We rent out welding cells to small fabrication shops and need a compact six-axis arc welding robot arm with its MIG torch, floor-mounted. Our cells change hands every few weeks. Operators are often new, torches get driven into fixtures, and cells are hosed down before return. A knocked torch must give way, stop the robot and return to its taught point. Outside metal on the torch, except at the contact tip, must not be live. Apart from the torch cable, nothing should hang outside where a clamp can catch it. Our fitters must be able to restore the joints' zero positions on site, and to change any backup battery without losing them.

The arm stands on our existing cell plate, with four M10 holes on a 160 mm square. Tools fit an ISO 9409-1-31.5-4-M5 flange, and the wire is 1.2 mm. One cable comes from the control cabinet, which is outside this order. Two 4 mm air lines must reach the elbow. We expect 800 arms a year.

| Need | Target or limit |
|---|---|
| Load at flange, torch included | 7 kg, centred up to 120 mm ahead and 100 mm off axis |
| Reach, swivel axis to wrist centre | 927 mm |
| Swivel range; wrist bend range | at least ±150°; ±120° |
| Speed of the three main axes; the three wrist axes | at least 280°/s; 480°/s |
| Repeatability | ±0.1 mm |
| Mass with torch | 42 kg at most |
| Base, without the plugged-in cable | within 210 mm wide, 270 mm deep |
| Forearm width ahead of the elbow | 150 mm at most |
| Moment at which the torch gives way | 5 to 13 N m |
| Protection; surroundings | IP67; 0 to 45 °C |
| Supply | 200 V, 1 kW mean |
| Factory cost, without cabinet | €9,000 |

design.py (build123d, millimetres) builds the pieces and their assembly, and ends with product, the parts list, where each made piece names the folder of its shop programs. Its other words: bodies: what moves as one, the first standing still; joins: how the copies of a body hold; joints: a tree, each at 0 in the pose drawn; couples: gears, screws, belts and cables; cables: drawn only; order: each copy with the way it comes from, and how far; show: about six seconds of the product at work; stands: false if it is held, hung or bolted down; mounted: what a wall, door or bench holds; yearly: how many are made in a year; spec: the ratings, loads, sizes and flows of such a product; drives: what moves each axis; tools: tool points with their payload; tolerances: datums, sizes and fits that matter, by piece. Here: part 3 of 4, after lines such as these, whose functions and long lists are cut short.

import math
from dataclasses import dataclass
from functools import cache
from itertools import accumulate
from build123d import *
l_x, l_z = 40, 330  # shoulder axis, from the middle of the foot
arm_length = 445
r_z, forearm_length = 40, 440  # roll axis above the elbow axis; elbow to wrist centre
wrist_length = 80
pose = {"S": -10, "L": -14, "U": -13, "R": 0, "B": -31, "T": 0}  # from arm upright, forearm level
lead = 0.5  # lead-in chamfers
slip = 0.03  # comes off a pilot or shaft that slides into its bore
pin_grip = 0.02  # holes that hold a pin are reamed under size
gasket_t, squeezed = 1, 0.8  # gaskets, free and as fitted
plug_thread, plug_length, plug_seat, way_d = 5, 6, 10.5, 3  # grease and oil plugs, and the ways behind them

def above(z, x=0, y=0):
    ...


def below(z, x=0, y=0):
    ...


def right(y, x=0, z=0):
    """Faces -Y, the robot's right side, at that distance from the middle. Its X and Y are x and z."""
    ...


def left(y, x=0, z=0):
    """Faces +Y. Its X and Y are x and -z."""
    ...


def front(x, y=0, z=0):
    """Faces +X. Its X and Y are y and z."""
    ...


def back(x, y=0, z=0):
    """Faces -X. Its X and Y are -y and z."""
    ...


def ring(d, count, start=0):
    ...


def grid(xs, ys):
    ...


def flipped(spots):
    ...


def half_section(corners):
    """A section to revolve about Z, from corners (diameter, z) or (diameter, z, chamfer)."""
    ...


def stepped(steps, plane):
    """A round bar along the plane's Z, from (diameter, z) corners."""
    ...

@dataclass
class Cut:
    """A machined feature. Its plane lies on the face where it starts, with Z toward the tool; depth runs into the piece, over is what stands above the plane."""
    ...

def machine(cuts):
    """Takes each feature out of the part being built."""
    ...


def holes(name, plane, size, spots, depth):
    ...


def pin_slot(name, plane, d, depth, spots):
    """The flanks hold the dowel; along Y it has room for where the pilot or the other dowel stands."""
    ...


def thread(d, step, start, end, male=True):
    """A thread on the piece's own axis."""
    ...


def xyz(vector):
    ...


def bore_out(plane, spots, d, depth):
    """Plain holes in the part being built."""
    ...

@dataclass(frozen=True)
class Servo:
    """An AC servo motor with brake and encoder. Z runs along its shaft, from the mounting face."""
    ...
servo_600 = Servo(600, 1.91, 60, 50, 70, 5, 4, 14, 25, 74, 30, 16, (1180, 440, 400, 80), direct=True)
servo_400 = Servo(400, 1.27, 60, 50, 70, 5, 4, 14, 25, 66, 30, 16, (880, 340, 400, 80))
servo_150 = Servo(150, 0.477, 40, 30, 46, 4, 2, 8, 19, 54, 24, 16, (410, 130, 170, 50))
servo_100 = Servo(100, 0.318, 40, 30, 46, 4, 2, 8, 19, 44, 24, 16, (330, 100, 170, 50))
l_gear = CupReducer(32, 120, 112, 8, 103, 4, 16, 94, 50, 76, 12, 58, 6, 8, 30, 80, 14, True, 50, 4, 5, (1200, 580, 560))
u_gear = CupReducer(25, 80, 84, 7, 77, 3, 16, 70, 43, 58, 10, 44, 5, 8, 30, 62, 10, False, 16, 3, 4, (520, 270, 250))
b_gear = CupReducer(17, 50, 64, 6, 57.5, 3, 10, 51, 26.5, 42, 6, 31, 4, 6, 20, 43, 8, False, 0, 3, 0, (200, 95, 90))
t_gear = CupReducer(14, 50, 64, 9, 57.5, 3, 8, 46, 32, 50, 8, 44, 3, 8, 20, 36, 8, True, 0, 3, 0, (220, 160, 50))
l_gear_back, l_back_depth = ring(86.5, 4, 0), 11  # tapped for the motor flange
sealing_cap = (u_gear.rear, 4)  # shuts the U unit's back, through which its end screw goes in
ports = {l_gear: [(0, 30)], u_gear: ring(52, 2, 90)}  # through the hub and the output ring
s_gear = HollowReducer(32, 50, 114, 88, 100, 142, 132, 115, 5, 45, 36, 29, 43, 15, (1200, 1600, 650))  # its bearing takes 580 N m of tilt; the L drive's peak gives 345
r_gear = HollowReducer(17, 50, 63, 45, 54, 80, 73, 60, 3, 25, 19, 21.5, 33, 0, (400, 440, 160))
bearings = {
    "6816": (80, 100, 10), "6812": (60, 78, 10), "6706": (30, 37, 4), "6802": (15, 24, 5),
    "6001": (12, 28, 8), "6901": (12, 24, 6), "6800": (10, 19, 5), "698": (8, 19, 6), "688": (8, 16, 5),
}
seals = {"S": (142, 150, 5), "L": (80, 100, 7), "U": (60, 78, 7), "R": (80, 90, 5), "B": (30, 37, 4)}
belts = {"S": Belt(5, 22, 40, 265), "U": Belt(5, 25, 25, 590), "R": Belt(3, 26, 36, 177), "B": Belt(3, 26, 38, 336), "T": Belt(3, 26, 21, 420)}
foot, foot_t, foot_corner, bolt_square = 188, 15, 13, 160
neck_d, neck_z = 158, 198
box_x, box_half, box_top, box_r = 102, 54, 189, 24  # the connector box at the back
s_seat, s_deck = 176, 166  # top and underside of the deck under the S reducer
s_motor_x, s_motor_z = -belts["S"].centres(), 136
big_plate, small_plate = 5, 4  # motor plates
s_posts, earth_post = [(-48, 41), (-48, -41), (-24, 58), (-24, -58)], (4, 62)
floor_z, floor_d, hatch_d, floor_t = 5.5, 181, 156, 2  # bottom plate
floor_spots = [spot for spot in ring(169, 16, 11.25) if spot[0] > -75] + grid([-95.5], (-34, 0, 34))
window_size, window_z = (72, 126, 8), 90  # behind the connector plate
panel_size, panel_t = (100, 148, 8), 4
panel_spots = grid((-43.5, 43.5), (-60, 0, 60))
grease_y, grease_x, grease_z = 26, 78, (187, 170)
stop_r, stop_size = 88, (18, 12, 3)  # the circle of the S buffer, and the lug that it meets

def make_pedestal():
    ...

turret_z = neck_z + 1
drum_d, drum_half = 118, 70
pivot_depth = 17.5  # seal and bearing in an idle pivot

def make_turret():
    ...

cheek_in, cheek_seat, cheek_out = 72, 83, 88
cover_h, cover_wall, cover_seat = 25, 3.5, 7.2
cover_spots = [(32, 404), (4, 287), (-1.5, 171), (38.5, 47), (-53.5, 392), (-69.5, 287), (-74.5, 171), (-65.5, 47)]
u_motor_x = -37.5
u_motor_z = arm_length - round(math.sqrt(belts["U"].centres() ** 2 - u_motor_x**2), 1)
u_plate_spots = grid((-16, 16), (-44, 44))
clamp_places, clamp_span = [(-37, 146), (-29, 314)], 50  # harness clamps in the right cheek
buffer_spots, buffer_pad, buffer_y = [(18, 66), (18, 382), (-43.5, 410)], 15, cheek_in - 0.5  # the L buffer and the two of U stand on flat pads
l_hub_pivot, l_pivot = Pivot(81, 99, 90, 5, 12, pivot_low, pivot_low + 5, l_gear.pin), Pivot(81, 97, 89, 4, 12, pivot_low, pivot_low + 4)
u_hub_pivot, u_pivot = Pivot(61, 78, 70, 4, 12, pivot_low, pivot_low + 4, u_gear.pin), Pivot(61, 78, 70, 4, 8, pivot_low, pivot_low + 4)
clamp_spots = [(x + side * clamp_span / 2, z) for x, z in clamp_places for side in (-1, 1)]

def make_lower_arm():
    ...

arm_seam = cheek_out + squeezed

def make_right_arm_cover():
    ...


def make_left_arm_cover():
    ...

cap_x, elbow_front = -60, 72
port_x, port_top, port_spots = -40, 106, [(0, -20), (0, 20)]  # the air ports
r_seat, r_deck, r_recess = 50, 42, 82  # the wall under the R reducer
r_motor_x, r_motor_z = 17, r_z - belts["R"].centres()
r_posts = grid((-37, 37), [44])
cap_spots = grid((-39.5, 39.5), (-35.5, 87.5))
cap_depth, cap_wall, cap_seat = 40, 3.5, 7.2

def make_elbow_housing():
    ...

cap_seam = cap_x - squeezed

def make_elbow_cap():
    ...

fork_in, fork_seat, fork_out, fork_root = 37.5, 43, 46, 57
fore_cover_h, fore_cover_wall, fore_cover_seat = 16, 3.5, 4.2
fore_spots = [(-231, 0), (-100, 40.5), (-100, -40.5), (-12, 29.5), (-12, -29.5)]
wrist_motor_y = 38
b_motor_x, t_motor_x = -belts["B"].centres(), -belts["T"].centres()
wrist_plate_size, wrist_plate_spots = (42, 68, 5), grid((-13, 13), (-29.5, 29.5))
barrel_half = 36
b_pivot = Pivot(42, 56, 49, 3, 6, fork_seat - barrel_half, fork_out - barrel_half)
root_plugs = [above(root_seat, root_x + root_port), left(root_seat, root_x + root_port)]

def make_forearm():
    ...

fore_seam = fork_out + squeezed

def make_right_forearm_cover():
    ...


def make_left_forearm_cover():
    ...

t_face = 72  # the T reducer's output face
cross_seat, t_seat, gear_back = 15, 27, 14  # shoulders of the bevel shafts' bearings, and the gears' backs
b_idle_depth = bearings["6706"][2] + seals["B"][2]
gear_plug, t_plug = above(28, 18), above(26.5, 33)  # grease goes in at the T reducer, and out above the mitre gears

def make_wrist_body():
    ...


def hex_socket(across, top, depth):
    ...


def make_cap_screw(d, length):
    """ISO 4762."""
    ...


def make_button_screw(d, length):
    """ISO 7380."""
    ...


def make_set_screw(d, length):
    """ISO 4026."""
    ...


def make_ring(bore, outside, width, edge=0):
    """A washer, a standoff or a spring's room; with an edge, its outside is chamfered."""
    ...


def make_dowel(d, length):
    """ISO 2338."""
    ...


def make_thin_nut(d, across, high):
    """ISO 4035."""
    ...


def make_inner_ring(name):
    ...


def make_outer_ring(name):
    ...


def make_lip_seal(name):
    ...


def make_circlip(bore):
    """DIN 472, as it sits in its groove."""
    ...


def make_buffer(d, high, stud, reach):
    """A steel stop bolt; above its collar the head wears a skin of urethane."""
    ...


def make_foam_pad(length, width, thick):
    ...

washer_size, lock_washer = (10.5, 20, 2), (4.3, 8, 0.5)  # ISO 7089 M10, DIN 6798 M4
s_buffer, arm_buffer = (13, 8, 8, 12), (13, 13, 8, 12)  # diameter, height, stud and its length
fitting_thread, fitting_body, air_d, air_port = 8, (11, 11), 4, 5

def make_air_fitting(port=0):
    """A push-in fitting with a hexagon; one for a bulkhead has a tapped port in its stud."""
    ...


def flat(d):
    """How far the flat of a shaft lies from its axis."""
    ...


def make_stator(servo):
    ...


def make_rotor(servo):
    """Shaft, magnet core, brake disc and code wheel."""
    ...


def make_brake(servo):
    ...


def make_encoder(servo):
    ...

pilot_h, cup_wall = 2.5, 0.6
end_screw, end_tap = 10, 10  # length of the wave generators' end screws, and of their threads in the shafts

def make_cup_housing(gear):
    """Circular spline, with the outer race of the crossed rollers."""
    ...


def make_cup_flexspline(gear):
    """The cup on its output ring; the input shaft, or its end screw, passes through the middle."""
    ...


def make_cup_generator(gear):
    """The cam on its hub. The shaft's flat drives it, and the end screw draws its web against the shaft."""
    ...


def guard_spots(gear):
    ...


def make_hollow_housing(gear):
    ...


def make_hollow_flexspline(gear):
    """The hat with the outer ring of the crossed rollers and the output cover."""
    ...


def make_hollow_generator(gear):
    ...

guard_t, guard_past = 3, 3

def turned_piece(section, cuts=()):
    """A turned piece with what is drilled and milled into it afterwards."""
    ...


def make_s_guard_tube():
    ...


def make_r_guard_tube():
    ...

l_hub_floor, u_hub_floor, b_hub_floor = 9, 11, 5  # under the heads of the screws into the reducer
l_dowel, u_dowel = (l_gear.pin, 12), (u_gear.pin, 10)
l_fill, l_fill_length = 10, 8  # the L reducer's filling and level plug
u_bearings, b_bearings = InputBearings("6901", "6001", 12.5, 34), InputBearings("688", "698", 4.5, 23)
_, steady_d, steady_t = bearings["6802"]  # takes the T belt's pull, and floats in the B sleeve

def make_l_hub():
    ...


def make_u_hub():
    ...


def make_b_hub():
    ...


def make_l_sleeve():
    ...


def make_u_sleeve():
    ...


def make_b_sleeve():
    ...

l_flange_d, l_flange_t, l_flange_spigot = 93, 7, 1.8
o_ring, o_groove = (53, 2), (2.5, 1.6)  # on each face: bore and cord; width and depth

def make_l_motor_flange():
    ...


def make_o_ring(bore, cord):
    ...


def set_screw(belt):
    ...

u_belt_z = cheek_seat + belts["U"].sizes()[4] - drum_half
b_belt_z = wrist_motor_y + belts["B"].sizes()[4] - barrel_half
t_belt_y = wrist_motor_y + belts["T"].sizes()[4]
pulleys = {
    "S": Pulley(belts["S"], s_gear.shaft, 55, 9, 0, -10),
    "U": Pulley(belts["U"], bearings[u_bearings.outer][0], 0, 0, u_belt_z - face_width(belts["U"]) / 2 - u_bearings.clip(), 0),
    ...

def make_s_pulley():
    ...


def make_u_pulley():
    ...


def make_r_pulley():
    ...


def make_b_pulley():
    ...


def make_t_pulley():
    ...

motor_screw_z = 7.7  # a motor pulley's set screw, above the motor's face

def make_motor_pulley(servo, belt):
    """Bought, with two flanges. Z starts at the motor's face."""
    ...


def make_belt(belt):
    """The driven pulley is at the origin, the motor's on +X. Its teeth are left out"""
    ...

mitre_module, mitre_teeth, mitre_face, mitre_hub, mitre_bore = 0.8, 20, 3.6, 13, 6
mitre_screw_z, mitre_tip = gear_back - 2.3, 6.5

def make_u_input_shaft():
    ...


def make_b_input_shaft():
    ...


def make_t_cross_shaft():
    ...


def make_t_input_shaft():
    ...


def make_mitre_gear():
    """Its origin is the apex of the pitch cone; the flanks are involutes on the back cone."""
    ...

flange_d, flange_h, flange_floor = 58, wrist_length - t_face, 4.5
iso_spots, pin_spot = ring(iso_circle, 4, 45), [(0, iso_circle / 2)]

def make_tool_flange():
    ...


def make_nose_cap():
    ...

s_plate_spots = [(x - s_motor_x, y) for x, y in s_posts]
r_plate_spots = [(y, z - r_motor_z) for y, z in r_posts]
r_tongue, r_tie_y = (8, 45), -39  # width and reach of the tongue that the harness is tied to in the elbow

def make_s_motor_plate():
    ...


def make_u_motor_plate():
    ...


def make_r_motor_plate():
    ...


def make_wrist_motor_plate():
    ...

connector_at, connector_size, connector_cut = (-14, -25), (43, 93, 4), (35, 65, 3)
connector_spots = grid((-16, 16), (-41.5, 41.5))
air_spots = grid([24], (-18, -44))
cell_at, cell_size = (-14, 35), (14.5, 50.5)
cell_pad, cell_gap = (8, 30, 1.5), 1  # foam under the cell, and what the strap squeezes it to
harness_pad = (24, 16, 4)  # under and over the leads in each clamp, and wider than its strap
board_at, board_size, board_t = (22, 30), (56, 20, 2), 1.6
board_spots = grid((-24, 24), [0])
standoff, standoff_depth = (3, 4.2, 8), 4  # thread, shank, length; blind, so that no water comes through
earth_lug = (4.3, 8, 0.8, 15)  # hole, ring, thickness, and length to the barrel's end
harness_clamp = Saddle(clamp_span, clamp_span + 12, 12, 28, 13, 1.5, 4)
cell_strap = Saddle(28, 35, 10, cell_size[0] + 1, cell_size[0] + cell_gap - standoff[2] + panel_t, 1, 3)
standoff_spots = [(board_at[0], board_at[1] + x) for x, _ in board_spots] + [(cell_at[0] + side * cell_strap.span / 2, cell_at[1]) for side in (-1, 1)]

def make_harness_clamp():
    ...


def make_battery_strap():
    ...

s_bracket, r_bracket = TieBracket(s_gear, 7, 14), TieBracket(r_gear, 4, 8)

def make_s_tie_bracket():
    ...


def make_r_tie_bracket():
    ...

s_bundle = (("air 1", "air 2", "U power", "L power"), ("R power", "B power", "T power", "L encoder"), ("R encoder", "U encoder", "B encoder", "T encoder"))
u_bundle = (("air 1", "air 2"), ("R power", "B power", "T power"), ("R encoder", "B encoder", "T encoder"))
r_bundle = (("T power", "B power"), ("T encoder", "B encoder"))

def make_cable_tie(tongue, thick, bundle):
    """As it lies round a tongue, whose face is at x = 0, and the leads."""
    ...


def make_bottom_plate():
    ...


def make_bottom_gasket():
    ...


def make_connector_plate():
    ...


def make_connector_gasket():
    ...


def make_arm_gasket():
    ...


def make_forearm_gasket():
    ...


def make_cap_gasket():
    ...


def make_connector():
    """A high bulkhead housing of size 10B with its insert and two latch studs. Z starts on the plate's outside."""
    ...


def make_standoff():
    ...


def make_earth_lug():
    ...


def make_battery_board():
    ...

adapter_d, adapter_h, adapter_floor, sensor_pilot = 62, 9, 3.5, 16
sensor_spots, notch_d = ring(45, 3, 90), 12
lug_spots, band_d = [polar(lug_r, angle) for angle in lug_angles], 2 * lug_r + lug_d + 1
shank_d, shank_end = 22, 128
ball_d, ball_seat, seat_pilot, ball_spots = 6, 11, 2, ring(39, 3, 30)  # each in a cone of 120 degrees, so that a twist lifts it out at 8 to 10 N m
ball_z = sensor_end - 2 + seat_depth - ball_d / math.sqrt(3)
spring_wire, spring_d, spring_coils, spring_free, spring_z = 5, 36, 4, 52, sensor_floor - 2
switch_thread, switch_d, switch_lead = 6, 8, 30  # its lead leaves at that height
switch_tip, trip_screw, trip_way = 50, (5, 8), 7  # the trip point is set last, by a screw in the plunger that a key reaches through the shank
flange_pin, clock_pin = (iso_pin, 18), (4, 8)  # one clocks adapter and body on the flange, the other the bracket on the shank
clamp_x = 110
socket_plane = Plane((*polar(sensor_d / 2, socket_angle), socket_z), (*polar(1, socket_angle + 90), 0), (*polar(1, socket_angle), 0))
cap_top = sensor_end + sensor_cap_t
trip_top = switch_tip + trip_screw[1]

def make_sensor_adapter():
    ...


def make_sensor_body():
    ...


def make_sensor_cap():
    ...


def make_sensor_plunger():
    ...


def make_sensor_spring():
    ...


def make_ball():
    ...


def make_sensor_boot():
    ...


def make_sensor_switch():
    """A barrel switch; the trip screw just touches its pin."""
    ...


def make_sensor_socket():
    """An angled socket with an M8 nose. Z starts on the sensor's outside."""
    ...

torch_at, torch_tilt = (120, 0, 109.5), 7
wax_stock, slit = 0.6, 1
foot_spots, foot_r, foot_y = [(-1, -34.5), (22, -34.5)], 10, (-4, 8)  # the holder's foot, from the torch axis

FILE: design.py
foot_pin, foot_pins = (3, 8), grid([10.5], (-41, -28))  # one in a hole of the holder, one in a slot
torch_pin = (4, 10)  # of ceramic; it clocks the torch's body in the holder
bracket_t, crank = 8, (24, 53)  # the crank starts and ends at these heights
bracket_edges = [(-13, 18), (13, 18), (13, 20), (29, 53), (28, 72), (5.5, 74), (5.5, 55), (-13, 20)]


@dataclass(frozen=True)
class Clamp:
    """A split clamp. Its axis is X, its slit lies in the XZ plane."""

    bore: float
    outside: float
    length: float
    ears: float
    ear_d: float
    near: float  # the height of the ears on each half
    far: float

    def spots(self):
        return [(0, -self.ears), (0, self.ears)]

    def half(self, hand):
        """As cast."""
        face, high = slit / 2 - wax_stock, self.near if hand is right else self.far
        with BuildPart() as half:
            add(stepped([(self.outside, -self.length / 2), (self.outside, self.length / 2)], front(0)))
            split(bisect_by=hand(face))
            with BuildSketch(hand(face)):
                SlotCenterToCenter(2 * self.ears, self.ear_d, 90)
            extrude(amount=high - face)
            with BuildSketch(hand(face)):
                RectangleRounded(self.length - 4, 2 * self.ears + 4, 3)
            extrude(amount=0.7 * high - face)
            add(stepped([(self.bore - 2 * wax_stock, -self.length), (self.bore - 2 * wax_stock, self.length)], front(0)), mode=Mode.SUBTRACT)
        return half.part

    def cuts(self, hand, tapped):
        """hand is the side that this half lies on."""
        inward, high = (left, self.near) if hand is right else (right, self.far)
        plane = inward(-slit / 2)
        fixing = Cut("tap", "clamp screws", plane, 5, spots=self.spots(), through=high - slit / 2) if tapped else holes("clamp screws", plane, 5, self.spots(), high)
        return [Cut("pocket", "split face", plane, (self.length + 4, 2 * self.ears + self.ear_d + 0.2, 3), over=wax_stock + 0.1), Cut("trough", "half bore", inward(0), self.bore, self.length + 2), fixing]


shank_clamp = Clamp(shank_d, 32, 32, 17.5, 10, 14.5, 12)
torch_clamp = Clamp(26, 35, 26, 18.5, 11.6, 11, 10)
torch_place = Pos(*torch_at) * Rot(0, torch_tilt, 0)
head_spots, head_pins = ([(p.X - clamp_x, p.Z) for p in ((torch_place * Pos(x, 0, z)).position for x, z in spots)] for spots in (foot_spots, foot_pins))
head_y = foot_y[0] - bracket_t
bracket_side = [(slit / 2 - wax_stock, 14), (slit / 2 - wax_stock, crank[0]), (head_y, crank[1]), (head_y, 95)]  # y and z along the arm's near face


@cache
def bracket_casting():
    far = [(y + bracket_t + wax_stock, z + 1.5 * (14 < z < 95)) for y, z in bracket_side]
    with BuildPart() as arm:
        with BuildSketch(right(20)):
            Polygon(*bracket_edges, align=None)
            with Locations((Vector(head_spots[0]) + Vector(head_spots[1])) / 2):
                SlotCenterToCenter(math.dist(*head_spots), 2 * foot_r, -torch_tilt)
        extrude(amount=-40)
        with BuildSketch(front(-30)):
            Polygon(*bracket_side, *far[::-1], align=None)
        extrude(amount=80, dir=(1, 0, 0), mode=Mode.INTERSECT)
        add(shank_clamp.half(left))
    return arm.part


@cache
def holder_casting():
    (x0, z), (x1, _) = foot_spots
    with BuildPart() as holder:
        add(torch_clamp.half(left))
        with BuildSketch(right(wax_stock - foot_y[0])):
            with Locations(((x0 + x1) / 2, z)):
                SlotCenterToCenter(x1 - x0, 2 * foot_r)
        extrude(amount=foot_y[0] - foot_y[1] - wax_stock)
        with BuildSketch(right(wax_stock - slit / 2)):
            with Locations((2, z / 2 - torch_clamp.ears / 2)):
                Rectangle(16, -z - torch_clamp.ears)
        extrude(amount=slit / 2 - foot_y[1] - wax_stock)
    return holder.part


bracket_cuts = [
    *shank_clamp.cuts(left, tapped=True),
    Cut("pocket", "seat of the holder", left(foot_y[0], head_spots[0][0] + 11, 76), (60, 40, 3), over=wax_stock + 0.1),
    Cut("tap", "holder screws", left(foot_y[0]), 6, spots=flipped(head_spots), through=bracket_t),
    Cut("ream", "holder dowels", left(foot_y[0]), foot_pin[0] - pin_grip, foot_pin[1] / 2 + 1.5, flipped(head_pins)),
    Cut("ream", "shank dowel", right(-shank_d / 2), clock_pin[0] - pin_grip, 7, over=1),
]
holder_cuts = [
    *torch_clamp.cuts(left, tapped=False),
    Cut("pocket", "foot", right(-foot_y[0], 10.5, foot_spots[0][1]), (50, 26, 3), over=wax_stock + 0.1),
    holes("foot screws", right(-foot_y[0]), 6, foot_spots, foot_y[1] - foot_y[0]),
    Cut("ream", "foot dowel", right(-foot_y[0]), foot_pin[0], foot_pin[1] / 2 + 1.5, foot_pins[:1]),
    pin_slot("dowel slot", right(-foot_y[0]), foot_pin[0], foot_pin[1] / 2 + 0.5, foot_pins[1:]),
    Cut("ream", "torch dowel", right(-torch_clamp.bore / 2), torch_pin[0], 6.5, over=1),
]


def cast_piece(casting, cuts):
    with BuildPart() as piece:
        add(casting)
        machine(cuts)
    return piece.part


def make_torch_bracket():
    return cast_piece(bracket_casting(), bracket_cuts)


def make_bracket_cap():
    return cast_piece(shank_clamp.half(right), shank_clamp.cuts(right, tapped=False))


def make_torch_holder():
    return cast_piece(holder_casting(), holder_cuts)


def make_holder_cap():
    return cast_piece(torch_clamp.half(right), torch_clamp.cuts(right, tapped=True))


# ---------------------------------------------------------------- torch; Z runs along its body, from the middle of the holder
# The body, the collar, the inner tube, the tip holder and the tip are live. Sleeves and nuts of laminate and a glass-fibre sleeve keep all that can be touched dead.
core_d, core_back, core_head, gas_bore = 20, -46, (14, 20), 7
nut_floor, spigot_from = -32, -40  # between them the torch cable screws onto the body's M18
liner_thread, back_thread, front_thread, nozzle_thread = (12, 1), (18, 1.5), (28, 1), (14, 1)
sleeve_from, cable_nut_d, cable_nut_from, flute_d, flutes = -16, 32, -50, 16, 6
neck_nut_d, neck_nut_end, root_ring_d, root_ring_end = 38, 25, 22, 28
stem_d, stem_from, collar_flange = 14, 8, (26, 2.5)
gas_ring, gas_groove, gas_ring_z = (11.5, 1.5), (2, 1.2), 12  # bore and cord; width and depth
key_pin, key_spot = (2.5, 6), [(0, 9.5)]  # clocks the neck
tube_d, tube_bend, tube_r, corner_z = 15, 45, 60, 95.5
tube_bore, conductor_d, conductor_bore, socket_depth, braze_gap = 13, 10, 6, 7, 0.06
# along the nozzle's axis, from the corner of the bend
ferrule_d, ferrule = 18, (42, 56)
nozzle_d, nozzle_bore, nozzle_end, knurl, knurl_d = 19, 15.5, 117, (77, 93), 19.6
bush_d, bush_collar, bush_end, diffuser_d, diffuser_end, gas_z = 17, 3, 72, 11, 105, 84
tip_d, tip_end = 6.5, 127
tip_thread, tip_flats = 8, 7
wire_d = 1.2
tip_bore, tip_mouth, tip_cone = wire_d + 0.15, 3.5, 60  # a cone leads the wire in
liner_d, liner_bore, liner_collar, liner_nut = 4, 1.6, (10, 2), (14, 8)  # the nut's flats and length

core_section = [
    *[(gas_bore, core_back, lead), (liner_thread[0], core_back, 0.7), (liner_thread[0], spigot_from - 1.6), (liner_thread[0] - 1.6, spigot_from - 1.6), (liner_thread[0] - 1.6, spigot_from)],
    *[(back_thread[0], spigot_from, 1), (back_thread[0], sleeve_from - 4), (back_thread[0] - 2.4, sleeve_from - 4), (back_thread[0] - 2.4, sleeve_from + 1), (core_d - slip, sleeve_from + 1, lead)],
    *[(core_d - slip, core_head[0]), (front_thread[0], core_head[0], 0.7), (front_thread[0], core_head[1], 0.7), (stem_d, core_head[1], lead), (stem_d, stem_from - 1), (gas_bore, stem_from - 1)],
]
core_threads = [thread(*liner_thread, core_back, spigot_from - 1.6), thread(*back_thread, spigot_from, sleeve_from - 4), thread(*front_thread, core_head[1], core_head[0])]
core_cuts = [Cut("ream", "key pin", above(core_head[1]), key_pin[0] - pin_grip, 4.5, key_spot), Cut("ream", "holder dowel", front(core_d / 2), torch_pin[0] + slip, 4, over=0.5)]
torch_sleeve_section = [(core_d, sleeve_from, lead), (torch_clamp.bore, sleeve_from, lead), (torch_clamp.bore, torch_clamp.length / 2), (32, torch_clamp.length / 2), (32, core_head[0]), (core_d, core_head[0], lead)]
torch_sleeve_cuts = [Cut("drill", "holder dowel", front(torch_clamp.bore / 2), torch_pin[0] + 0.2, 4, over=0.5)]
cable_nut_section = [(24, cable_nut_from, lead), (cable_nut_d, cable_nut_from, 1), (cable_nut_d, sleeve_from, 1), (back_thread[0], sleeve_from), (back_thread[0], nut_floor), (24, nut_floor)]
cable_nut_threads = [thread(*back_thread, sleeve_from, nut_floor, male=False)]
cable_nut_cuts = [Cut("spot", "flutes", below(cable_nut_from), flute_d, sleeve_from - cable_nut_from - 6, ring(cable_nut_d + flute_d - 3, flutes))]
flange_top = core_head[1] + collar_flange[1]
neck_nut_section = [(front_thread[0], core_head[0] + 0.5), (neck_nut_d, core_head[0] + 0.5, 1), (neck_nut_d, neck_nut_end, 2), (root_ring_d + 0.4, neck_nut_end, 0.3), (root_ring_d + 0.4, flange_top), (front_thread[0] + 0.6, flange_top), (front_thread[0] + 0.6, flange_top - 2), (front_thread[0], flange_top - 2)]
neck_nut_threads = [thread(*front_thread, core_head[0] + 0.5, flange_top - 2, male=False)]
conductor_from, socket_d = flange_top - socket_depth, conductor_d + braze_gap
tube_from = flange_top + 1.5  # the dead tube and its ring start inside the nut, clear of the collar
stem_groove = [(d, gas_ring_z + side * gas_groove[0] / 2) for side, d in zip((-1, -1, 1, 1), (stem_d - slip, *[stem_d - 2 * gas_groove[1]] * 2, stem_d - slip))]
collar_section = [(conductor_bore, stem_from, lead), (stem_d - slip, stem_from, lead), *stem_groove, (stem_d - slip, core_head[1]), (collar_flange[0], core_head[1], 0.3), (collar_flange[0], flange_top), (socket_d, flange_top, 0.3), (socket_d, conductor_from), (conductor_bore, conductor_from)]
collar_cuts = [pin_slot("key slot", above(flange_top), key_pin[0], collar_flange[1] + 0.3, key_spot)]
root_ring_section = [(tube_d + braze_gap, tube_from), (root_ring_d, tube_from), (root_ring_d, root_ring_end, 1), (tube_d + braze_gap, root_ring_end, 0.3)]
ferrule_section = [(tube_d + braze_gap, ferrule[0], 0.3), (ferrule_d, ferrule[0], 0.3), (ferrule_d, ferrule[1]), (tube_d + braze_gap, ferrule[1])]
holder_from = ferrule[1] + bush_collar
conductor_to = holder_from + socket_depth
tip_holder_section = [
    *[(socket_d, holder_from, 0.3), (nozzle_thread[0], holder_from, 0.7), (nozzle_thread[0], bush_end - 1, 0.7), (diffuser_d, bush_end - 1), (diffuser_d, diffuser_end, 1)],
    *[(6, diffuser_end), (6, diffuser_end - tip_thread - 2), (5, diffuser_end - tip_thread - 2), (5, conductor_to), (socket_d, conductor_to)],
]
tip_holder_threads = [thread(*nozzle_thread, bush_end - 1, holder_from), thread(6, 1, diffuser_end, diffuser_end - tip_thread - 2, male=False)]
tip_holder_cuts = [Cut("drill", "gas holes", hand(diffuser_d / 2, z=gas_z), 2, diffuser_d + 1, over=0.5) for hand in (front, right)]
rim_from, rim_to, rim_in = holder_from + 0.2, holder_from + 3, 1  # the nozzle's rim is rolled into a groove of the insulator
bush_section = [
    *[(nozzle_thread[0], ferrule[1]), (ferrule_d, ferrule[1], 0.3), (ferrule_d, holder_from), (bush_d - rim_in, holder_from), (bush_d - rim_in, rim_to)],
    *[(bush_d + 0.05, rim_to), (bush_d + 0.05, bush_end, lead), (nozzle_thread[0], bush_end)],
]
bush_threads = [thread(*nozzle_thread, ferrule[1], bush_end, male=False)]
nozzle_front = [(nozzle_d, knurl[0] - 0.5), (knurl_d, knurl[0]), (knurl_d, knurl[1]), (nozzle_d, knurl[1] + 0.5), (nozzle_d, nozzle_end, lead), (nozzle_bore, nozzle_end, 0.3), (nozzle_bore, bush_end), (bush_d, bush_end)]
nozzle_section = [(bush_d, rim_to), (bush_d - rim_in, rim_from), (nozzle_d - rim_in, rim_from), (nozzle_d, rim_to), *nozzle_front]
tip_from, tip_taper = diffuser_end - tip_thread, (112, 116)
tip_section = [
    *[(tip_mouth, tip_from), (6, tip_from, 0.7), (6, diffuser_end - 2), (4.6, diffuser_end - 2), (4.6, diffuser_end), (8, diffuser_end), (8, tip_taper[0]), (tip_d, tip_taper[1]), (tip_d, tip_end, 1)],
    *[(tip_bore, tip_end), (tip_bore, tip_from + (tip_mouth - tip_bore) / 2 / math.tan(math.radians(tip_cone / 2)))],
]
tip_cuts = [Cut("pocket", "spanner flats", above(tip_taper[1]), (8, 14, 3), tip_taper[1] - diffuser_end - 1, grid((-tip_flats / 2 - 4, tip_flats / 2 + 4), [0]))]
tip_threads = [thread(6, 1, tip_from, diffuser_end - 2)]
nozzle_place = Pos(0, 0, corner_z) * Rot(tube_bend, 0, 0)
bend_leg = tube_r * math.tan(math.radians(tube_bend / 2))


def bent_tube(d, bore, start, end):
    with BuildPart() as tube:
        with BuildLine() as path:
            FilletPolyline((0, 0, start), (0, 0, corner_z), (nozzle_place * Pos(0, 0, end)).position, radius=tube_r)
        with BuildSketch(above(start)):
            Circle(d / 2)
            Circle(bore / 2, mode=Mode.SUBTRACT)
        sweep(path=path.wire())
    return tube.part


def make_neck_conductor():
    return bent_tube(conductor_d, conductor_bore, conductor_from, conductor_to)


def make_neck_sleeve():
    return bent_tube(tube_bore - 0.1, conductor_d + 0.1, flange_top, holder_from)


def make_torch_neck():
    return bent_tube(tube_d, tube_bore, tube_from, ferrule[1])


def make_root_ring():
    return turned_piece(root_ring_section)


def make_neck_ferrule():
    return turned_piece(ferrule_section)


def make_wire_liner():
    """Its nipple slides in the torch body, and is drawn out by its collar; the gas goes through the nipple's holes."""
    (collar, high), nipple, end = liner_collar, gas_bore - 0.1, core_back + 6
    with BuildPart() as liner:
        add(bent_tube(liner_d, liner_bore, end, tip_from))
        revolve(half_section([(liner_bore, core_back - high, lead), (collar, core_back - high), (collar, core_back), (nipple, core_back), (nipple, end, 0.3), (liner_bore, end)]), Axis.Z)
        bore_out(above(end), ring(5.2, 6), 1, end - core_back + high)
    return liner.part


def make_liner_nut():
    (across, length), seat = liner_nut, core_back - liner_collar[1]
    with BuildPart() as nut:
        add(hex_socket(across, seat - 2 + length, length))
        add(stepped([(gas_bore, seat - 2), (gas_bore, seat), (liner_thread[0], seat), (liner_thread[0], seat + length)], Plane.XY), mode=Mode.SUBTRACT)
    return nut.part


def make_torch_body():
    return turned_piece(core_section, core_cuts)


def make_torch_sleeve():
    return turned_piece(torch_sleeve_section, torch_sleeve_cuts)


def make_cable_nut():
    return turned_piece(cable_nut_section, cable_nut_cuts)


def make_neck_nut():
    return turned_piece(neck_nut_section)


def make_neck_collar():
    return turned_piece(collar_section, collar_cuts)


def make_tip_holder():
    return turned_piece(tip_holder_section, tip_holder_cuts)


def make_nozzle_insulator():
    return turned_piece(bush_section)


def make_gas_nozzle():
    return turned_piece(nozzle_section)


def make_contact_tip():
    return turned_piece(tip_section, tip_cuts)


# ---------------------------------------------------------------- where the links stand
floor_bolt = 30  # M10
base = Pos(0, 0, floor_bolt - foot_t - washer_size[2])  # the face of the cell's mounting plate, which the floor bolts enter
turret = base * Rot(0, 0, pose["S"])
arm = turret * Pos(l_x, 0, l_z) * Rot(0, pose["L"], 0)
elbow = arm * Pos(0, 0, arm_length) * Rot(0, -pose["U"], 0)
fore = elbow * Pos(forearm_length, 0, r_z) * Rot(pose["R"], 0, 0)
wrist = fore * Rot(0, -pose["B"], 0)
tool = wrist * Pos(wrist_length, 0, 0) * Rot(pose["T"], 0, 0)
X, Y, Z = Vector(1, 0, 0), Vector(0, 1, 0), Vector(0, 0, 1)
over = Rot(180, 0, 0)


def on(frame, plane):
    return frame * plane.location


def each(place, spots, z=0, turn=Location()):
    """Places at the spots of a plane, z above it."""
    return [place * Pos(x, y, z) * turn for x, y in spots]


def at(place, *point):
    return xyz((place * Pos(*point or (0, 0, 0))).position)


def way(place, direction=Z):
    return xyz((place * Pos(direction)).position - place.position)


s_fixed, s_output = on(base, above(s_seat)), on(turret, above(s_seat)) * Rot(0, 0, 180)
l_fixed, l_driven, l_idle = on(turret, left(drum_half, l_x, l_z)), on(arm, left(drum_half)), on(arm, right(drum_half))
l_seat = on(turret, right(drum_half, l_x, l_z))
u_driven, u_idle = on(arm, left(drum_half, z=arm_length)), on(arm, right(drum_half, z=arm_length))
u_housing, u_seat = on(elbow, left(drum_half)), on(elbow, right(drum_half))
r_fixed, r_output = on(elbow, front(r_seat, z=r_z)), on(fore, front(r_seat - forearm_length))
b_driven, b_idle = on(fore, left(barrel_half)), on(fore, right(barrel_half))
b_housing, b_seat = on(wrist, left(barrel_half)), on(wrist, right(barrel_half))
t_fixed, t_output = on(wrist, front(t_face)), on(tool, front(t_face - wrist_length))

t_input, t_cross = on(wrist, front(0)), on(wrist, right(0)) * Rot(0, 0, 180 / mitre_teeth)
sensor = on(tool, front(0))
bracket, holder = tool * Pos(clamp_x, 0, 0), tool * torch_place
torch = on(holder, front(0))
nozzle = torch * nozzle_place
panel = on(base, back(-box_x - squeezed, z=window_z))
floor = on(base, above(floor_z - squeezed - floor_t))

plates = {
    "S": on(base, above(s_motor_z, s_motor_x)),
    "U": on(arm, left(cheek_seat, u_motor_x, u_motor_z)),
    "R": on(elbow, front(r_motor_x, z=r_motor_z)),
    "B": on(fore, left(wrist_motor_y, b_motor_x)),
    "T": on(fore, right(wrist_motor_y, t_motor_x)),
}
l_flange = l_fixed * Pos(0, 0, -l_gear.length - l_flange_t)
motors = {"S": plates["S"] * Rot(0, 0, 90), "L": l_flange * Rot(0, 0, 180), "U": plates["U"] * Rot(0, 0, 90), **{axis: plates[axis] * Rot(0, 0, 180) for axis in "RBT"}}
servos = {"S": servo_400, "L": servo_600, "U": servo_400, "R": servo_150, "B": servo_100, "T": servo_150}
# the driven pulleys; the flats of the S, U and R shafts face where a key reaches them
s_input, u_input, r_input = s_fixed, u_driven * Rot(0, 0, -90), r_fixed
wheels = {
    "S": on(base, above(s_motor_z + belts["S"].sizes()[4])) * over,
    "U": u_input * Pos(0, 0, u_belt_z),
    "R": on(elbow, front(r_motor_x + belts["R"].sizes()[4], z=r_z)) * over,
    "B": b_driven * Pos(0, 0, b_belt_z),
    "T": t_cross * Pos(0, 0, t_belt_y),
}


def belt_place(axis):
    """From the driven pulley toward the motor's."""
    toward = (motors[axis] * Pos(0, 0, belts[axis].sizes()[4])).position - wheels[axis].position
    return Plane(wheels[axis].position, toward, way(motors[axis])).location


def on_flat(place, shaft, z, length):
    """A set screw with its tip on the shaft's flat."""
    return on(place, front(flat(shaft) + length, z=z))


def wheel_screw(axis):
    pulley = pulleys[axis]
    return on_flat(wheels[axis], pulley.bore - slip * (axis in "UBT"), pulley.screw_z, set_screw(pulley.belt)[1])


def motor_screws(axis):
    return each(motors[axis], servos[axis].spots(), -Servo.flange, over)


def rings(place, name, shoulder):
    return [place * Pos(0, 0, shoulder + k * bearings[name][2]) for k in (0, 1)]


def clip(place, z):
    return place * Pos(0, 0, z + 0.05)


def cam_screw(place, gear):
    """The end screw, with its head on the wave generator's web."""
    return place * Pos(0, 0, gear.end_seat()) * (Location() if gear.from_back else over)


def hub_dowels(place, gear, pivot, length):
    """One into the cheek, flush with the flange, and one half in the reducer."""
    return [*each(place, pivot.pin_spots(), pivot.high - length), *each(place, gear.pin_spots(), -length / 2)]


def guard_screws(place, bracket):
    """Two of the three hold the tie bracket as well."""
    return [place * Pos(*spot, bracket.thick * (spot in bracket.spots())) for spot in guard_spots(bracket.gear)]


def tie_place(place, bracket):
    return place * Pos(bracket.face, 0, bracket.tie_z)


def both_sides(frame, y, spots):
    return [*each(on(frame, right(y)), spots), *each(on(frame, left(y)), flipped(spots))]


bolt_spots = grid(*[(-bolt_square / 2, bolt_square / 2)] * 2)
air_ports = [on(elbow, above(port_top, port_x, y)) for _, y in port_spots]
port_depth = 16
standoffs = each(panel, standoff_spots, panel_t, over)
board = panel * Pos(*board_at, panel_t - standoff[2]) * over * Rot(0, 0, 90)
strap = panel * Pos(*cell_at, panel_t - standoff[2]) * over
cell = on(panel, left(cell_at[1] - cell_size[1] / 2, cell_at[0], -cell_size[0] / 2 - cell_gap))
connector = panel * Pos(*connector_at, panel_t)
# the harness is tied on both sides of S and R, and clamped or tied on both sides of L and U
s_ties = [on(base, below(s_motor_z)) * Rot(0, 0, 180), s_output * Pos(0, 0, s_gear.top + guard_t)]
r_tie, u_tie = r_output * Pos(0, 0, r_gear.top + guard_t), on(elbow, right(-r_tie_y, r_motor_x))
clamps = each(on(arm, right(cheek_seat)), clamp_places)
r_plugs, wrist_plugs = [on(fore, plane) for plane in root_plugs], [on(wrist, plane) for plane in (gear_plug, t_plug)]
earth = on(base, below(s_motor_z + big_plate, *earth_post))
sensor_socket = on(sensor, socket_plane)
clip_bores = {"U": bearings[u_bearings.outer][1], "B": bearings[b_bearings.outer][1], "T": bearings["6800"][1]}

if __name__ == "__main__":
    m3x8, m3x10, m3x12, m3x20 = (make_cap_screw(3, length) for length in (8, 10, 12, 20))
    m4x8, m4x10, m4x12, m4x16, m4x20 = (make_cap_screw(4, length) for length in (8, 10, 12, 16, 20))
    m5x10, m5x12, m5x16, m5x20, m5x25 = (make_cap_screw(5, length) for length in (10, 12, 16, 20, 25))
    m6x20, m10x30 = make_cap_screw(6, 20), make_cap_screw(10, floor_bolt)
    arm_gasket, forearm_gasket, wrist_plate, clamp = make_arm_gasket(), make_forearm_gasket(), make_wrist_motor_plate(), make_harness_clamp()
    small_pulley, fitting, bulkhead = make_motor_pulley(servo_100, belts["R"]), make_air_fitting(), make_air_fitting(air_port)
    ball, buffer, pad, post = make_ball(), make_buffer(*arm_buffer), make_foam_pad(*harness_pad), make_standoff()
    small_plug, s_angle, s_tie = make_button_screw(plug_thread, plug_length), make_s_tie_bracket(), make_cable_tie(s_bracket.tongue, s_bracket.thick, s_bundle)
    assembly = Compound(children=[
        base * make_pedestal(),  # Pedestal-1
        turret * make_turret(),  # Turret-1
        arm * make_lower_arm(),  # Lower arm-1
        arm * make_right_arm_cover(),  # Right arm cover-1
        arm * make_left_arm_cover(),  # Left arm cover-1
        elbow * make_elbow_housing(),  # Elbow housing-1
        elbow * make_elbow_cap(),  # Elbow cap-1
        fore * make_forearm(),  # Forearm-1
        fore * make_right_forearm_cover(),  # Right forearm cover-1
        fore * make_left_forearm_cover(),  # Left forearm cover-1
        wrist * make_wrist_body(),  # Wrist body-1
        *[motors[axis] * make_stator(servo_400) for axis in "SU"],  # Stator 400 W
        *[motors[axis] * make_rotor(servo_400) for axis in "SU"],  # Rotor 400 W
        *[motors[axis] * make_brake(servo_400) for axis in "SU"],  # Brake 400 W
        *[motors[axis] * make_encoder(servo_400) for axis in "SU"],  # Encoder 400 W
        motors["L"] * make_stator(servo_600),  # Stator 600 W-1
        motors["L"] * make_rotor(servo_600),  # Rotor 600 W-1
        motors["L"] * make_brake(servo_600),  # Brake 600 W-1
        motors["L"] * make_encoder(servo_600),  # Encoder 600 W-1
        *[motors[axis] * make_stator(servo_150) for axis in "RT"],  # Stator 150 W
        *[motors[axis] * make_rotor(servo_150) for axis in "RT"],  # Rotor 150 W
        *[motors[axis] * make_brake(servo_150) for axis in "RT"],  # Brake 150 W
        *[motors[axis] * make_encoder(servo_150) for axis in "RT"],  # Encoder 150 W
        motors["B"] * make_stator(servo_100),  # Stator 100 W-1
        motors["B"] * make_rotor(servo_100),  # Rotor 100 W-1
        motors["B"] * make_brake(servo_100),  # Brake 100 W-1
        motors["B"] * make_encoder(servo_100),  # Encoder 100 W-1
        *[place * m5x12 for axis in "SLU" for place in motor_screws(axis)],  # Large motor screw, thread lock
        *[place * m4x10 for axis in "RBT" for place in motor_screws(axis)],  # Small motor screw, thread lock
        motors["S"] * make_motor_pulley(servo_400, belts["S"]),  # S motor pulley-1
        motors["U"] * make_motor_pulley(servo_400, belts["U"]),  # U motor pulley-1
        *[motors[axis] * small_pulley for axis in "RBT"],  # Wrist motor pulley
        *[on_flat(motors[axis], servo_400.shaft, motor_screw_z, 6) * make_set_screw(4, 6) for axis in "SU"],  # Large motor set screw, thread lock
        *[on_flat(motors[axis], servo_100.shaft, motor_screw_z, 3) * make_set_screw(3, 3) for axis in "RBT"],  # Small motor set screw, thread lock
        *[wheel_screw(axis) * make_set_screw(4, 6) for axis in "SU"],  # Large pulley set screw, thread lock
        *[wheel_screw(axis) * make_set_screw(3, 3) for axis in "RBT"],  # Small pulley set screw, thread lock
        s_fixed * make_hollow_housing(s_gear),  # S circular spline-1
        s_output * make_hollow_flexspline(s_gear),  # S flexspline-1
        s_input * make_hollow_generator(s_gear),  # S wave generator-1
        s_output * make_s_guard_tube(),  # S guard tube-1
        *[place * m3x8 for place in guard_screws(s_ties[1], s_bracket)],  # S guard screw, thread lock
        *[place * s_angle for place in s_ties],  # S tie bracket
        *[place * m3x8 for place in each(s_ties[0], s_bracket.spots(), s_bracket.thick)],  # Tie bracket screw, thread lock
        *[tie_place(place, s_bracket) * s_tie for place in s_ties],  # S cable tie
        *[place * m5x20 for place in each(s_output, s_gear.out_spots(), s_gear.low, over)],  # S ring screw, thread lock
        *[place * m5x16 for place in each(s_fixed, s_gear.spots(), s_deck - s_seat, over)],  # S deck screw, thread lock
        on(base, above(neck_z - seals["S"][2])) * make_lip_seal("S"),  # S lip seal-1
        on(turret, below(turret_z, stop_r)) * make_buffer(*s_buffer),  # S buffer-1
        wheels["S"] * make_s_pulley(),  # S pulley-1
        plates["S"] * make_s_motor_plate(),  # S motor plate-1
        *[place * m4x12 for place in each(plates["S"], s_plate_spots, 0, over)],  # S plate screw, thread lock
        belt_place("S") * make_belt(belts["S"]),  # S belt-1
        l_fixed * make_cup_housing(l_gear),  # L circular spline-1
        l_driven * make_cup_flexspline(l_gear),  # L flexspline-1
        l_fixed * Rot(0, 0, 180) * make_cup_generator(l_gear),  # L wave generator-1
        cam_screw(l_fixed, l_gear) * m4x10,  # L end screw, thread lock-1
        *[place * m4x12 for place in each(l_fixed, l_gear.spots(), -l_gear.heads())],  # L reducer screw, thread lock
        l_flange * make_l_motor_flange(),  # L motor flange-1
        *[l_flange * Pos(0, 0, z) * make_o_ring(*o_ring) for z in (l_flange_t - o_groove[1] / 2, o_groove[1] / 2)],  # L flange O-ring
        *[place * m4x16 for place in each(l_flange, l_gear_back, 0, over)],  # L flange screw, thread lock
        l_driven * make_l_hub(),  # L hub-1
        *[place * m6x20 for place in each(l_driven, l_gear.out_spots(), l_hub_floor)],  # L output screw, thread lock
        *[place * m5x16 for place in each(l_driven, l_hub_pivot.spots(), l_hub_pivot.high)],  # L hub screw, thread lock
        *[place * make_dowel(*l_dowel) for place in hub_dowels(l_driven, l_gear, l_hub_pivot, l_dowel[1])],  # L dowel
        l_driven * Pos(0, 0, l_hub_floor) * make_button_screw(l_fill, l_fill_length),  # Oil filling plug-1
        l_driven * Pos(*ports[l_gear][0], l_hub_floor) * small_plug,  # Oil drain plug-1
        l_idle * make_l_sleeve(),  # L sleeve-1
        *[place * m4x12 for place in each(l_idle, l_pivot.spots(), l_pivot.high)],  # L sleeve screw, thread lock
        l_seat * Pos(0, 0, -pivot_depth) * make_inner_ring("6816"),  # L bearing inner ring-1
        l_seat * Pos(0, 0, -pivot_depth) * make_outer_ring("6816"),  # L bearing outer ring-1
        l_seat * Pos(0, 0, -seals["L"][2]) * make_lip_seal("L"),  # L lip seal-1
        *[place * buffer for place in each(on(arm, left(-buffer_y)), flipped(buffer_spots))],  # Arm buffer
        u_housing * make_cup_housing(u_gear),  # U circular spline-1
        u_driven * make_cup_flexspline(u_gear),  # U flexspline-1
        u_input * make_cup_generator(u_gear),  # U wave generator-1
        cam_screw(u_input, u_gear) * m3x10,  # U end screw, thread lock-1
        u_housing * Pos(0, 0, 2 - u_gear.length - sealing_cap[1]) * make_ring(0, *sealing_cap, 0.3),  # U sealing cap-1
        *[place * m3x10 for place in each(u_housing, u_gear.spots(), -u_gear.heads())],  # U reducer screw, thread lock
        u_driven * make_u_hub(),  # U hub-1
        *[place * m5x20 for place in each(u_driven, u_gear.out_spots(), u_hub_floor)],  # U output screw, thread lock
        *[place * m4x12 for place in each(u_driven, u_hub_pivot.spots(), u_hub_pivot.high)],  # U hub screw, thread lock
        *[place * make_dowel(*u_dowel) for place in hub_dowels(u_driven, u_gear, u_hub_pivot, u_dowel[1])],  # U dowel
        *[place * small_plug for place in each(u_driven, ports[u_gear], u_hub_pivot.high)],  # U grease plug
        u_input * make_u_input_shaft(),  # U input shaft-1
        u_driven * Pos(0, 0, -pilot_h) * make_inner_ring(u_bearings.inner),  # U input inner ring-1
        u_driven * Pos(0, 0, -pilot_h) * make_outer_ring(u_bearings.inner),  # U input outer ring-1
        u_driven * Pos(0, 0, u_bearings.shoulder) * make_inner_ring(u_bearings.outer),  # U pulley inner ring-1
        u_driven * Pos(0, 0, u_bearings.shoulder) * make_outer_ring(u_bearings.outer),  # U pulley outer ring-1
        clip(u_driven, u_bearings.clip()) * make_circlip(clip_bores["U"]),  # U circlip-1
        wheels["U"] * make_u_pulley(),  # U pulley-1
        plates["U"] * make_u_motor_plate(),  # U motor plate-1
        *[place * m4x12 for place in each(plates["U"], u_plate_spots, big_plate)],  # U plate screw, thread lock
        belt_place("U") * make_belt(belts["U"]),  # U belt-1
        u_idle * make_u_sleeve(),  # U sleeve-1
        *[place * m4x12 for place in each(u_idle, u_pivot.spots(), u_pivot.high)],  # U sleeve screw, thread lock
        u_seat * Pos(0, 0, -pivot_depth) * make_inner_ring("6812"),  # U bearing inner ring-1
        u_seat * Pos(0, 0, -pivot_depth) * make_outer_ring("6812"),  # U bearing outer ring-1
        u_seat * Pos(0, 0, -seals["U"][2]) * make_lip_seal("U"),  # U lip seal-1
        *[place * clamp for place in clamps],  # Harness clamp
        *[place * Pos(0, 0, z) * pad for z in (0, harness_clamp.height - harness_pad[2]) for place in clamps],  # Harness pad
        *[place * m4x8 for place in each(on(arm, right(cheek_seat)), clamp_spots, harness_clamp.thick)],  # Harness clamp screw, thread lock
        *[on(arm, right(y)) * arm_gasket for y in (cheek_out, -cheek_out - gasket_t)],  # Arm gasket
        *[place * m4x16 for place in both_sides(arm, arm_seam + cover_seat, cover_spots)],  # Arm cover screw, thread lock
        r_fixed * make_hollow_housing(r_gear),  # R circular spline-1
        r_output * make_hollow_flexspline(r_gear),  # R flexspline-1
        r_input * make_hollow_generator(r_gear),  # R wave generator-1
        r_output * make_r_guard_tube(),  # R guard tube-1
        *[place * m3x8 for place in guard_screws(r_tie, r_bracket)],  # R guard screw, thread lock
        r_tie * make_r_tie_bracket(),  # R tie bracket-1
        tie_place(r_tie, r_bracket) * make_cable_tie(r_bracket.tongue, r_bracket.thick, r_bundle),  # R cable tie-1
        u_tie * make_cable_tie(r_tongue[0], small_plate, u_bundle),  # U cable tie-1
        *[place * small_plug for place in r_plugs],  # R grease plug
        *[place * m3x20 for place in each(r_output, r_gear.out_spots(), r_gear.low, over)],  # R ring screw, thread lock
        *[place * m3x12 for place in each(r_fixed, r_gear.spots(), r_deck - r_seat, over)],  # R deck screw, thread lock
        on(elbow, front(elbow_front - seals["R"][2], z=r_z)) * make_lip_seal("R"),  # R lip seal-1
        wheels["R"] * make_r_pulley(),  # R pulley-1
        plates["R"] * make_r_motor_plate(),  # R motor plate-1
        *[place * m4x12 for place in each(plates["R"], r_plate_spots, 0, over)],  # R plate screw, thread lock
        belt_place("R") * make_belt(belts["R"]),  # R belt-1
        *[place * make_button_screw(8, 6) for place in air_ports],  # Air port plug
        *[place * Pos(0, 0, -port_depth) * over * fitting for place in air_ports],  # Elbow air fitting
        on(elbow, front(cap_x - gasket_t)) * make_cap_gasket(),  # Cap gasket-1
        *[place * m4x16 for place in each(on(elbow, back(cap_seam - cap_seat)), cap_spots)],  # Elbow cap screw, thread lock
        b_housing * make_cup_housing(b_gear),  # B circular spline-1
        b_driven * make_cup_flexspline(b_gear),  # B flexspline-1
        b_driven * make_cup_generator(b_gear),  # B wave generator-1
        cam_screw(b_driven, b_gear) * m3x10,  # B end screw, thread lock-1
        *[place * m3x8 for place in each(b_housing, b_gear.spots(), -b_gear.heads())],  # B reducer screw, thread lock
        b_driven * make_b_hub(),  # B hub-1
        *[place * m4x10 for place in each(b_driven, b_gear.out_spots(), b_hub_floor)],  # B output screw, thread lock
        *[place * m3x8 for place in each(b_driven, b_pivot.spots(), b_pivot.high)],  # B hub screw, thread lock
        b_driven * make_b_input_shaft(),  # B input shaft-1
        b_driven * Pos(0, 0, -pilot_h) * make_inner_ring(b_bearings.inner),  # B input inner ring-1
        b_driven * Pos(0, 0, -pilot_h) * make_outer_ring(b_bearings.inner),  # B input outer ring-1
        b_driven * Pos(0, 0, b_bearings.shoulder) * make_inner_ring(b_bearings.outer),  # B pulley inner ring-1
        b_driven * Pos(0, 0, b_bearings.shoulder) * make_outer_ring(b_bearings.outer),  # B pulley outer ring-1
        clip(b_driven, b_bearings.clip()) * make_circlip(clip_bores["B"]),  # B circlip-1
        wheels["B"] * make_b_pulley(),  # B pulley-1
        belt_place("B") * make_belt(belts["B"]),  # B belt-1
        b_idle * make_b_sleeve(),  # B sleeve-1
        *[place * m3x8 for place in each(b_idle, b_pivot.spots(), b_pivot.high)],  # B sleeve screw, thread lock
        b_seat * Pos(0, 0, -b_idle_depth) * make_inner_ring("6706"),  # B bearing inner ring-1
        b_seat * Pos(0, 0, -b_idle_depth) * make_outer_ring("6706"),  # B bearing outer ring-1
        b_seat * Pos(0, 0, -seals["B"][2]) * make_lip_seal("B"),  # B lip seal-1
        *[place * small_plug for place in wrist_plugs],  # Wrist grease plug
        *[plates[axis] * wrist_plate for axis in "BT"],  # Wrist motor plate
        *[place * m3x10 for axis in "BT" for place in each(plates[axis], wrist_plate_spots, small_plate)],  # Wrist plate screw, thread lock
        *[on(fore, right(y)) * forearm_gasket for y in (fork_out, -fork_out - gasket_t)],  # Forearm gasket
        *[place * m3x10 for place in both_sides(fore, fore_seam + fore_cover_seat, fore_spots)],  # Forearm cover screw, thread lock
        t_cross * make_t_cross_shaft(),  # T cross shaft-1
        t_input * make_t_input_shaft(),  # T input shaft-1
        *[place * make_mitre_gear() for place in (t_cross, t_input)],  # Mitre gear
        *[on_flat(place, mitre_bore - slip, mitre_screw_z, 3) * make_set_screw(3, 3) for place in (t_cross, t_input)],  # Gear set screw, thread lock
        *[place * make_inner_ring("6800") for place in rings(t_cross, "6800", cross_seat) + rings(t_input, "6800", t_seat)],  # T inner ring
        *[place * make_outer_ring("6800") for place in rings(t_cross, "6800", cross_seat) + rings(t_input, "6800", t_seat)],  # T outer ring
        *[clip(place, seat + 2 * bearings["6800"][2]) * make_circlip(clip_bores["T"]) for place, seat in ((t_cross, cross_seat), (t_input, t_seat))],  # T circlip
        wheels["T"] * make_t_pulley(),  # T pulley-1
        t_cross * Pos(0, 0, fork_out - steady_t) * make_inner_ring("6802"),  # T pulley inner ring-1
        t_cross * Pos(0, 0, fork_out - steady_t) * make_outer_ring("6802"),  # T pulley outer ring-1
        belt_place("T") * make_belt(belts["T"]),  # T belt-1
        t_fixed * make_cup_housing(t_gear),  # T circular spline-1
        t_output * make_cup_flexspline(t_gear),  # T flexspline-1
        t_fixed * make_cup_generator(t_gear),  # T wave generator-1
        cam_screw(t_fixed, t_gear) * m3x10,  # T end screw, thread lock-1
        *[place * m3x12 for place in each(t_fixed, t_gear.spots(), -t_gear.heads())],  # T reducer screw, thread lock
        t_fixed * make_nose_cap(),  # Nose cap-1
        t_output * make_tool_flange(),  # Tool flange-1
        *[place * m3x10 for place in each(t_output, t_gear.out_spots(), flange_floor)],  # T output screw, thread lock
        floor * make_bottom_plate(),  # Bottom plate-1
        on(base, above(floor_z - gasket_t)) * make_bottom_gasket(),  # Bottom gasket-1
        *[place * make_button_screw(4, 8) for place in each(floor, floor_spots, 0, over)],  # Bottom plate screw, thread lock
        panel * make_connector_plate(),  # Connector plate-1
        on(base, back(-box_x, z=window_z)) * make_connector_gasket(),  # Connector gasket-1
        *[place * make_button_screw(4, 10) for place in each(panel, panel_spots, panel_t)],  # Connector plate screw, thread lock
        connector * make_connector(),  # Supply connector-1
        *[place * make_button_screw(4, 8) for place in each(connector, connector_spots, 4)],  # Connector screw, thread lock
        *[place * bulkhead for place in each(panel, air_spots, 0, over)],  # Base air fitting
        *[place * make_thin_nut(8, 13, 4) for place in each(panel, air_spots, panel_t)],  # Air fitting nut
        *[place * post for place in standoffs],  # Standoff
        board * make_battery_board(),  # Battery board-1
        *[place * make_button_screw(3, 5) for place in each(board, board_spots, board_t)],  # Board screw, thread lock
        panel * Pos(*cell_at) * over * make_foam_pad(*cell_pad),  # Battery pad-1
        cell * make_ring(0, *cell_size, 0.4),  # Encoder battery-1
        strap * make_battery_strap(),  # Battery strap-1
        *[place * make_button_screw(3, 4) for place in each(strap, grid((-cell_strap.span / 2, cell_strap.span / 2), [0]), cell_strap.thick)],  # Strap screw, thread lock
        *[on(base, front(grease_x - 3, grease_y, z)) * make_button_screw(6, 6) for z in grease_z],  # Grease plug
        earth * make_earth_lug(),  # Earth lug-1
        earth * Pos(0, 0, earth_lug[2]) * make_ring(*lock_washer),  # Earth washer-1
        earth * Pos(0, 0, earth_lug[2] + lock_washer[2]) * m4x10,  # Earth screw-1
        *[place * make_ring(*washer_size) for place in each(base, bolt_spots, foot_t)],  # Floor washer
        *[place * m10x30 for place in each(base, bolt_spots, foot_t + washer_size[2])],  # Floor bolt
        sensor * make_sensor_adapter(),  # Sensor adapter-1
        sensor * Pos(*pin_spot[0], -5.5) * make_dowel(*flange_pin),  # Flange pin-1
        *[place * m5x10 for place in each(sensor, iso_spots, adapter_floor)],  # Adapter screw, thread lock
        sensor * make_sensor_body(),  # Sensor body-1
        *[place * make_cap_screw(4, 65) for place in each(sensor, sensor_spots, cap_top - 4)],  # Sensor body screw, thread lock
        sensor * Pos(0, 0, spring_z) * make_sensor_spring(),  # Sensor spring-1
        sensor * make_sensor_plunger(),  # Sensor plunger-1
        sensor * Pos(0, 0, trip_top) * make_set_screw(*trip_screw),  # Trip screw, thread lock-1
        *[place * ball for place in each(sensor, ball_spots, ball_z)],  # Seat ball
        sensor * make_sensor_cap(),  # Sensor cap-1
        *[place * m4x20 for place in each(sensor, lug_spots, cap_top)],  # Sensor cap screw, thread lock
        sensor * make_sensor_boot(),  # Sensor boot-1
        sensor * make_sensor_switch(),  # Sensor switch-1
        sensor * Pos(0, 0, spring_z) * make_thin_nut(switch_thread, 10, 3.2),  # Switch nut-1
        sensor_socket * make_sensor_socket(),  # Sensor socket-1
        bracket * make_torch_bracket(),  # Torch bracket-1
        on(bracket, left((shank_d - clock_pin[1]) / 2)) * make_dowel(*clock_pin),  # Shank dowel-1
        bracket * make_bracket_cap(),  # Bracket cap-1
        *[place * m5x25 for place in each(on(bracket, right(shank_clamp.near)), shank_clamp.spots())],  # Bracket clamp screw, thread lock
        holder * make_torch_holder(),  # Torch holder-1
        *[place * make_dowel(*foot_pin) for place in each(on(holder, left(foot_y[0])), flipped(foot_pins), -foot_pin[1] / 2)],  # Holder dowel
        *[place * m6x20 for place in each(on(holder, left(foot_y[1])), flipped(foot_spots))],  # Holder foot screw, thread lock
        holder * make_holder_cap(),  # Holder cap-1
        *[place * m5x20 for place in each(on(holder, left(torch_clamp.far)), torch_clamp.spots())],  # Holder clamp screw, thread lock
        torch * make_torch_body(),  # Torch body-1
        torch * make_torch_sleeve(),  # Torch sleeve-1
        on(holder, left(core_d / 2 - 3)) * make_dowel(*torch_pin),  # Torch dowel-1
        torch * make_cable_nut(),  # Cable nut-1
        torch * Pos(*key_spot[0], core_head[1] - 3.8) * make_dowel(*key_pin),  # Neck key pin-1
        torch * make_neck_collar(),  # Neck collar-1
        torch * Pos(0, 0, gas_ring_z) * make_o_ring(*gas_ring),  # Neck O-ring-1
        torch * make_neck_nut(),  # Neck nut-1
        torch * make_neck_conductor(),  # Neck conductor-1
        torch * make_neck_sleeve(),  # Neck sleeve-1
        torch * make_torch_neck(),  # Torch neck-1
        torch * make_root_ring(),  # Root ring-1
        nozzle * make_neck_ferrule(),  # Neck ferrule-1
        torch * make_wire_liner(),  # Wire liner-1
        torch * make_liner_nut(),  # Liner nut-1
        nozzle * make_tip_holder(),  # Tip holder-1
        nozzle * make_nozzle_insulator(),  # Nozzle insulator-1
        nozzle * make_gas_nozzle(),  # Gas nozzle-1
        nozzle * make_contact_tip(),  # Contact tip-1
    ])


# ---------------------------------------------------------------- pieces
blue, cast_alloy, bar_alloy, shaft_steel = "#0f6fbd paint", "aluminium A356", "aluminium 6061-T6", "alloy steel 42CrMo4"
motor_of = {"S": "400 W-1", "L": "600 W-1", "U": "400 W-2", "R": "150 W-1", "B": "100 W-1", "T": "150 W-2"}
gears = {"S": s_gear, "L": l_gear, "U": u_gear, "R": r_gear, "B": b_gear, "T": t_gear}

# name: standard, count; all socket head screws are of grade 12.9
screws = {
    "Large motor screw": ("ISO4762 M5x12", 12), "Small motor screw": ("ISO4762 M4x10", 6),
    "Large motor set screw": ("ISO4026 M4x6", 2), "Small motor set screw": ("ISO4026 M3x3", 3),
    "Large pulley set screw": ("ISO4026 M4x6", 2), "Small pulley set screw": ("ISO4026 M3x3", 3), "Gear set screw": ("ISO4026 M3x3", 2),
    "S guard screw": ("ISO4762 M3x8", 3), "S ring screw": ("ISO4762 M5x20", s_gear.bolts), "S deck screw": ("ISO4762 M5x16", s_gear.bolts), "S plate screw": ("ISO4762 M4x12", len(s_posts)),
    "L reducer screw": ("ISO4762 M4x12", l_gear.bolts), "L flange screw": ("ISO4762 M4x16", len(l_gear_back)), "L output screw": ("ISO4762 M6x20", l_gear.out_bolts),
    "L hub screw": ("ISO4762 M5x16", l_hub_pivot.bolts), "L sleeve screw": ("ISO4762 M4x12", l_pivot.bolts),
    "U reducer screw": ("ISO4762 M3x10", u_gear.bolts), "U output screw": ("ISO4762 M5x20", u_gear.out_bolts), "U hub screw": ("ISO4762 M4x12", u_hub_pivot.bolts),
    "U sleeve screw": ("ISO4762 M4x12", u_pivot.bolts), "U plate screw": ("ISO4762 M4x12", len(u_plate_spots)),
    "Harness clamp screw": ("ISO4762 M4x8", len(clamp_spots)), "Arm cover screw": ("ISO4762 M4x16", 2 * len(cover_spots)),
    "R guard screw": ("ISO4762 M3x8", 3), "R ring screw": ("ISO4762 M3x20", r_gear.bolts), "R deck screw": ("ISO4762 M3x12", r_gear.bolts), "R plate screw": ("ISO4762 M4x12", len(r_posts)),
    "Elbow cap screw": ("ISO4762 M4x16", len(cap_spots)),
    "B reducer screw": ("ISO4762 M3x8", b_gear.bolts), "B output screw": ("ISO4762 M4x10", b_gear.out_bolts), "B hub screw": ("ISO4762 M3x8", b_pivot.bolts), "B sleeve screw": ("ISO4762 M3x8", b_pivot.bolts),
    "Wrist plate screw": ("ISO4762 M3x10", 2 * len(wrist_plate_spots)), "Forearm cover screw": ("ISO4762 M3x10", 2 * len(fore_spots)),
    "T reducer screw": ("ISO4762 M3x12", t_gear.bolts), "T output screw": ("ISO4762 M3x10", t_gear.out_bolts),
    "Bottom plate screw": ("ISO7380 M4x8", len(floor_spots)), "Connector plate screw": ("ISO7380 M4x10", len(panel_spots)), "Connector screw": ("ISO7380 M4x8", len(connector_spots)),
    "Strap screw": ("ISO7380 M3x4", 2), "Board screw": ("ISO7380 M3x5", len(board_spots)), "Bracket clamp screw": ("ISO4762 M5x25", 2), "Holder clamp screw": ("ISO4762 M5x20", 2),
    "Adapter screw": ("ISO4762 M5x10", len(iso_spots)), "Sensor body screw": ("ISO4762 M4x65", len(sensor_spots)), "Sensor cap screw": ("ISO4762 M4x20", len(lug_spots)), "Holder foot screw": ("ISO4762 M6x20", len(foot_spots)),
    "Tie bracket screw": ("ISO4762 M3x8", 2), "Trip screw": ("ISO4026 M{}x{}".format(*trip_screw), 1),
    **{f"{axis} end screw": (f"ISO4762 M{gears[axis].end_bolt}x{end_screw}", 1) for axis in "LUBT"},
}


def copies(name, last=1, first=1):
    return [f"{name}-{k}" for k in range(first, last + 1)]


def locked(name, last=0, first=1):
    return copies(f"{name}, thread lock", last or screws[name][1], first)


def made(material, finish, *names, **more):
    return {name: {"folder": name.lower().replace(" ", "_"), "material": material, "finish": finish, **more} for name in names}
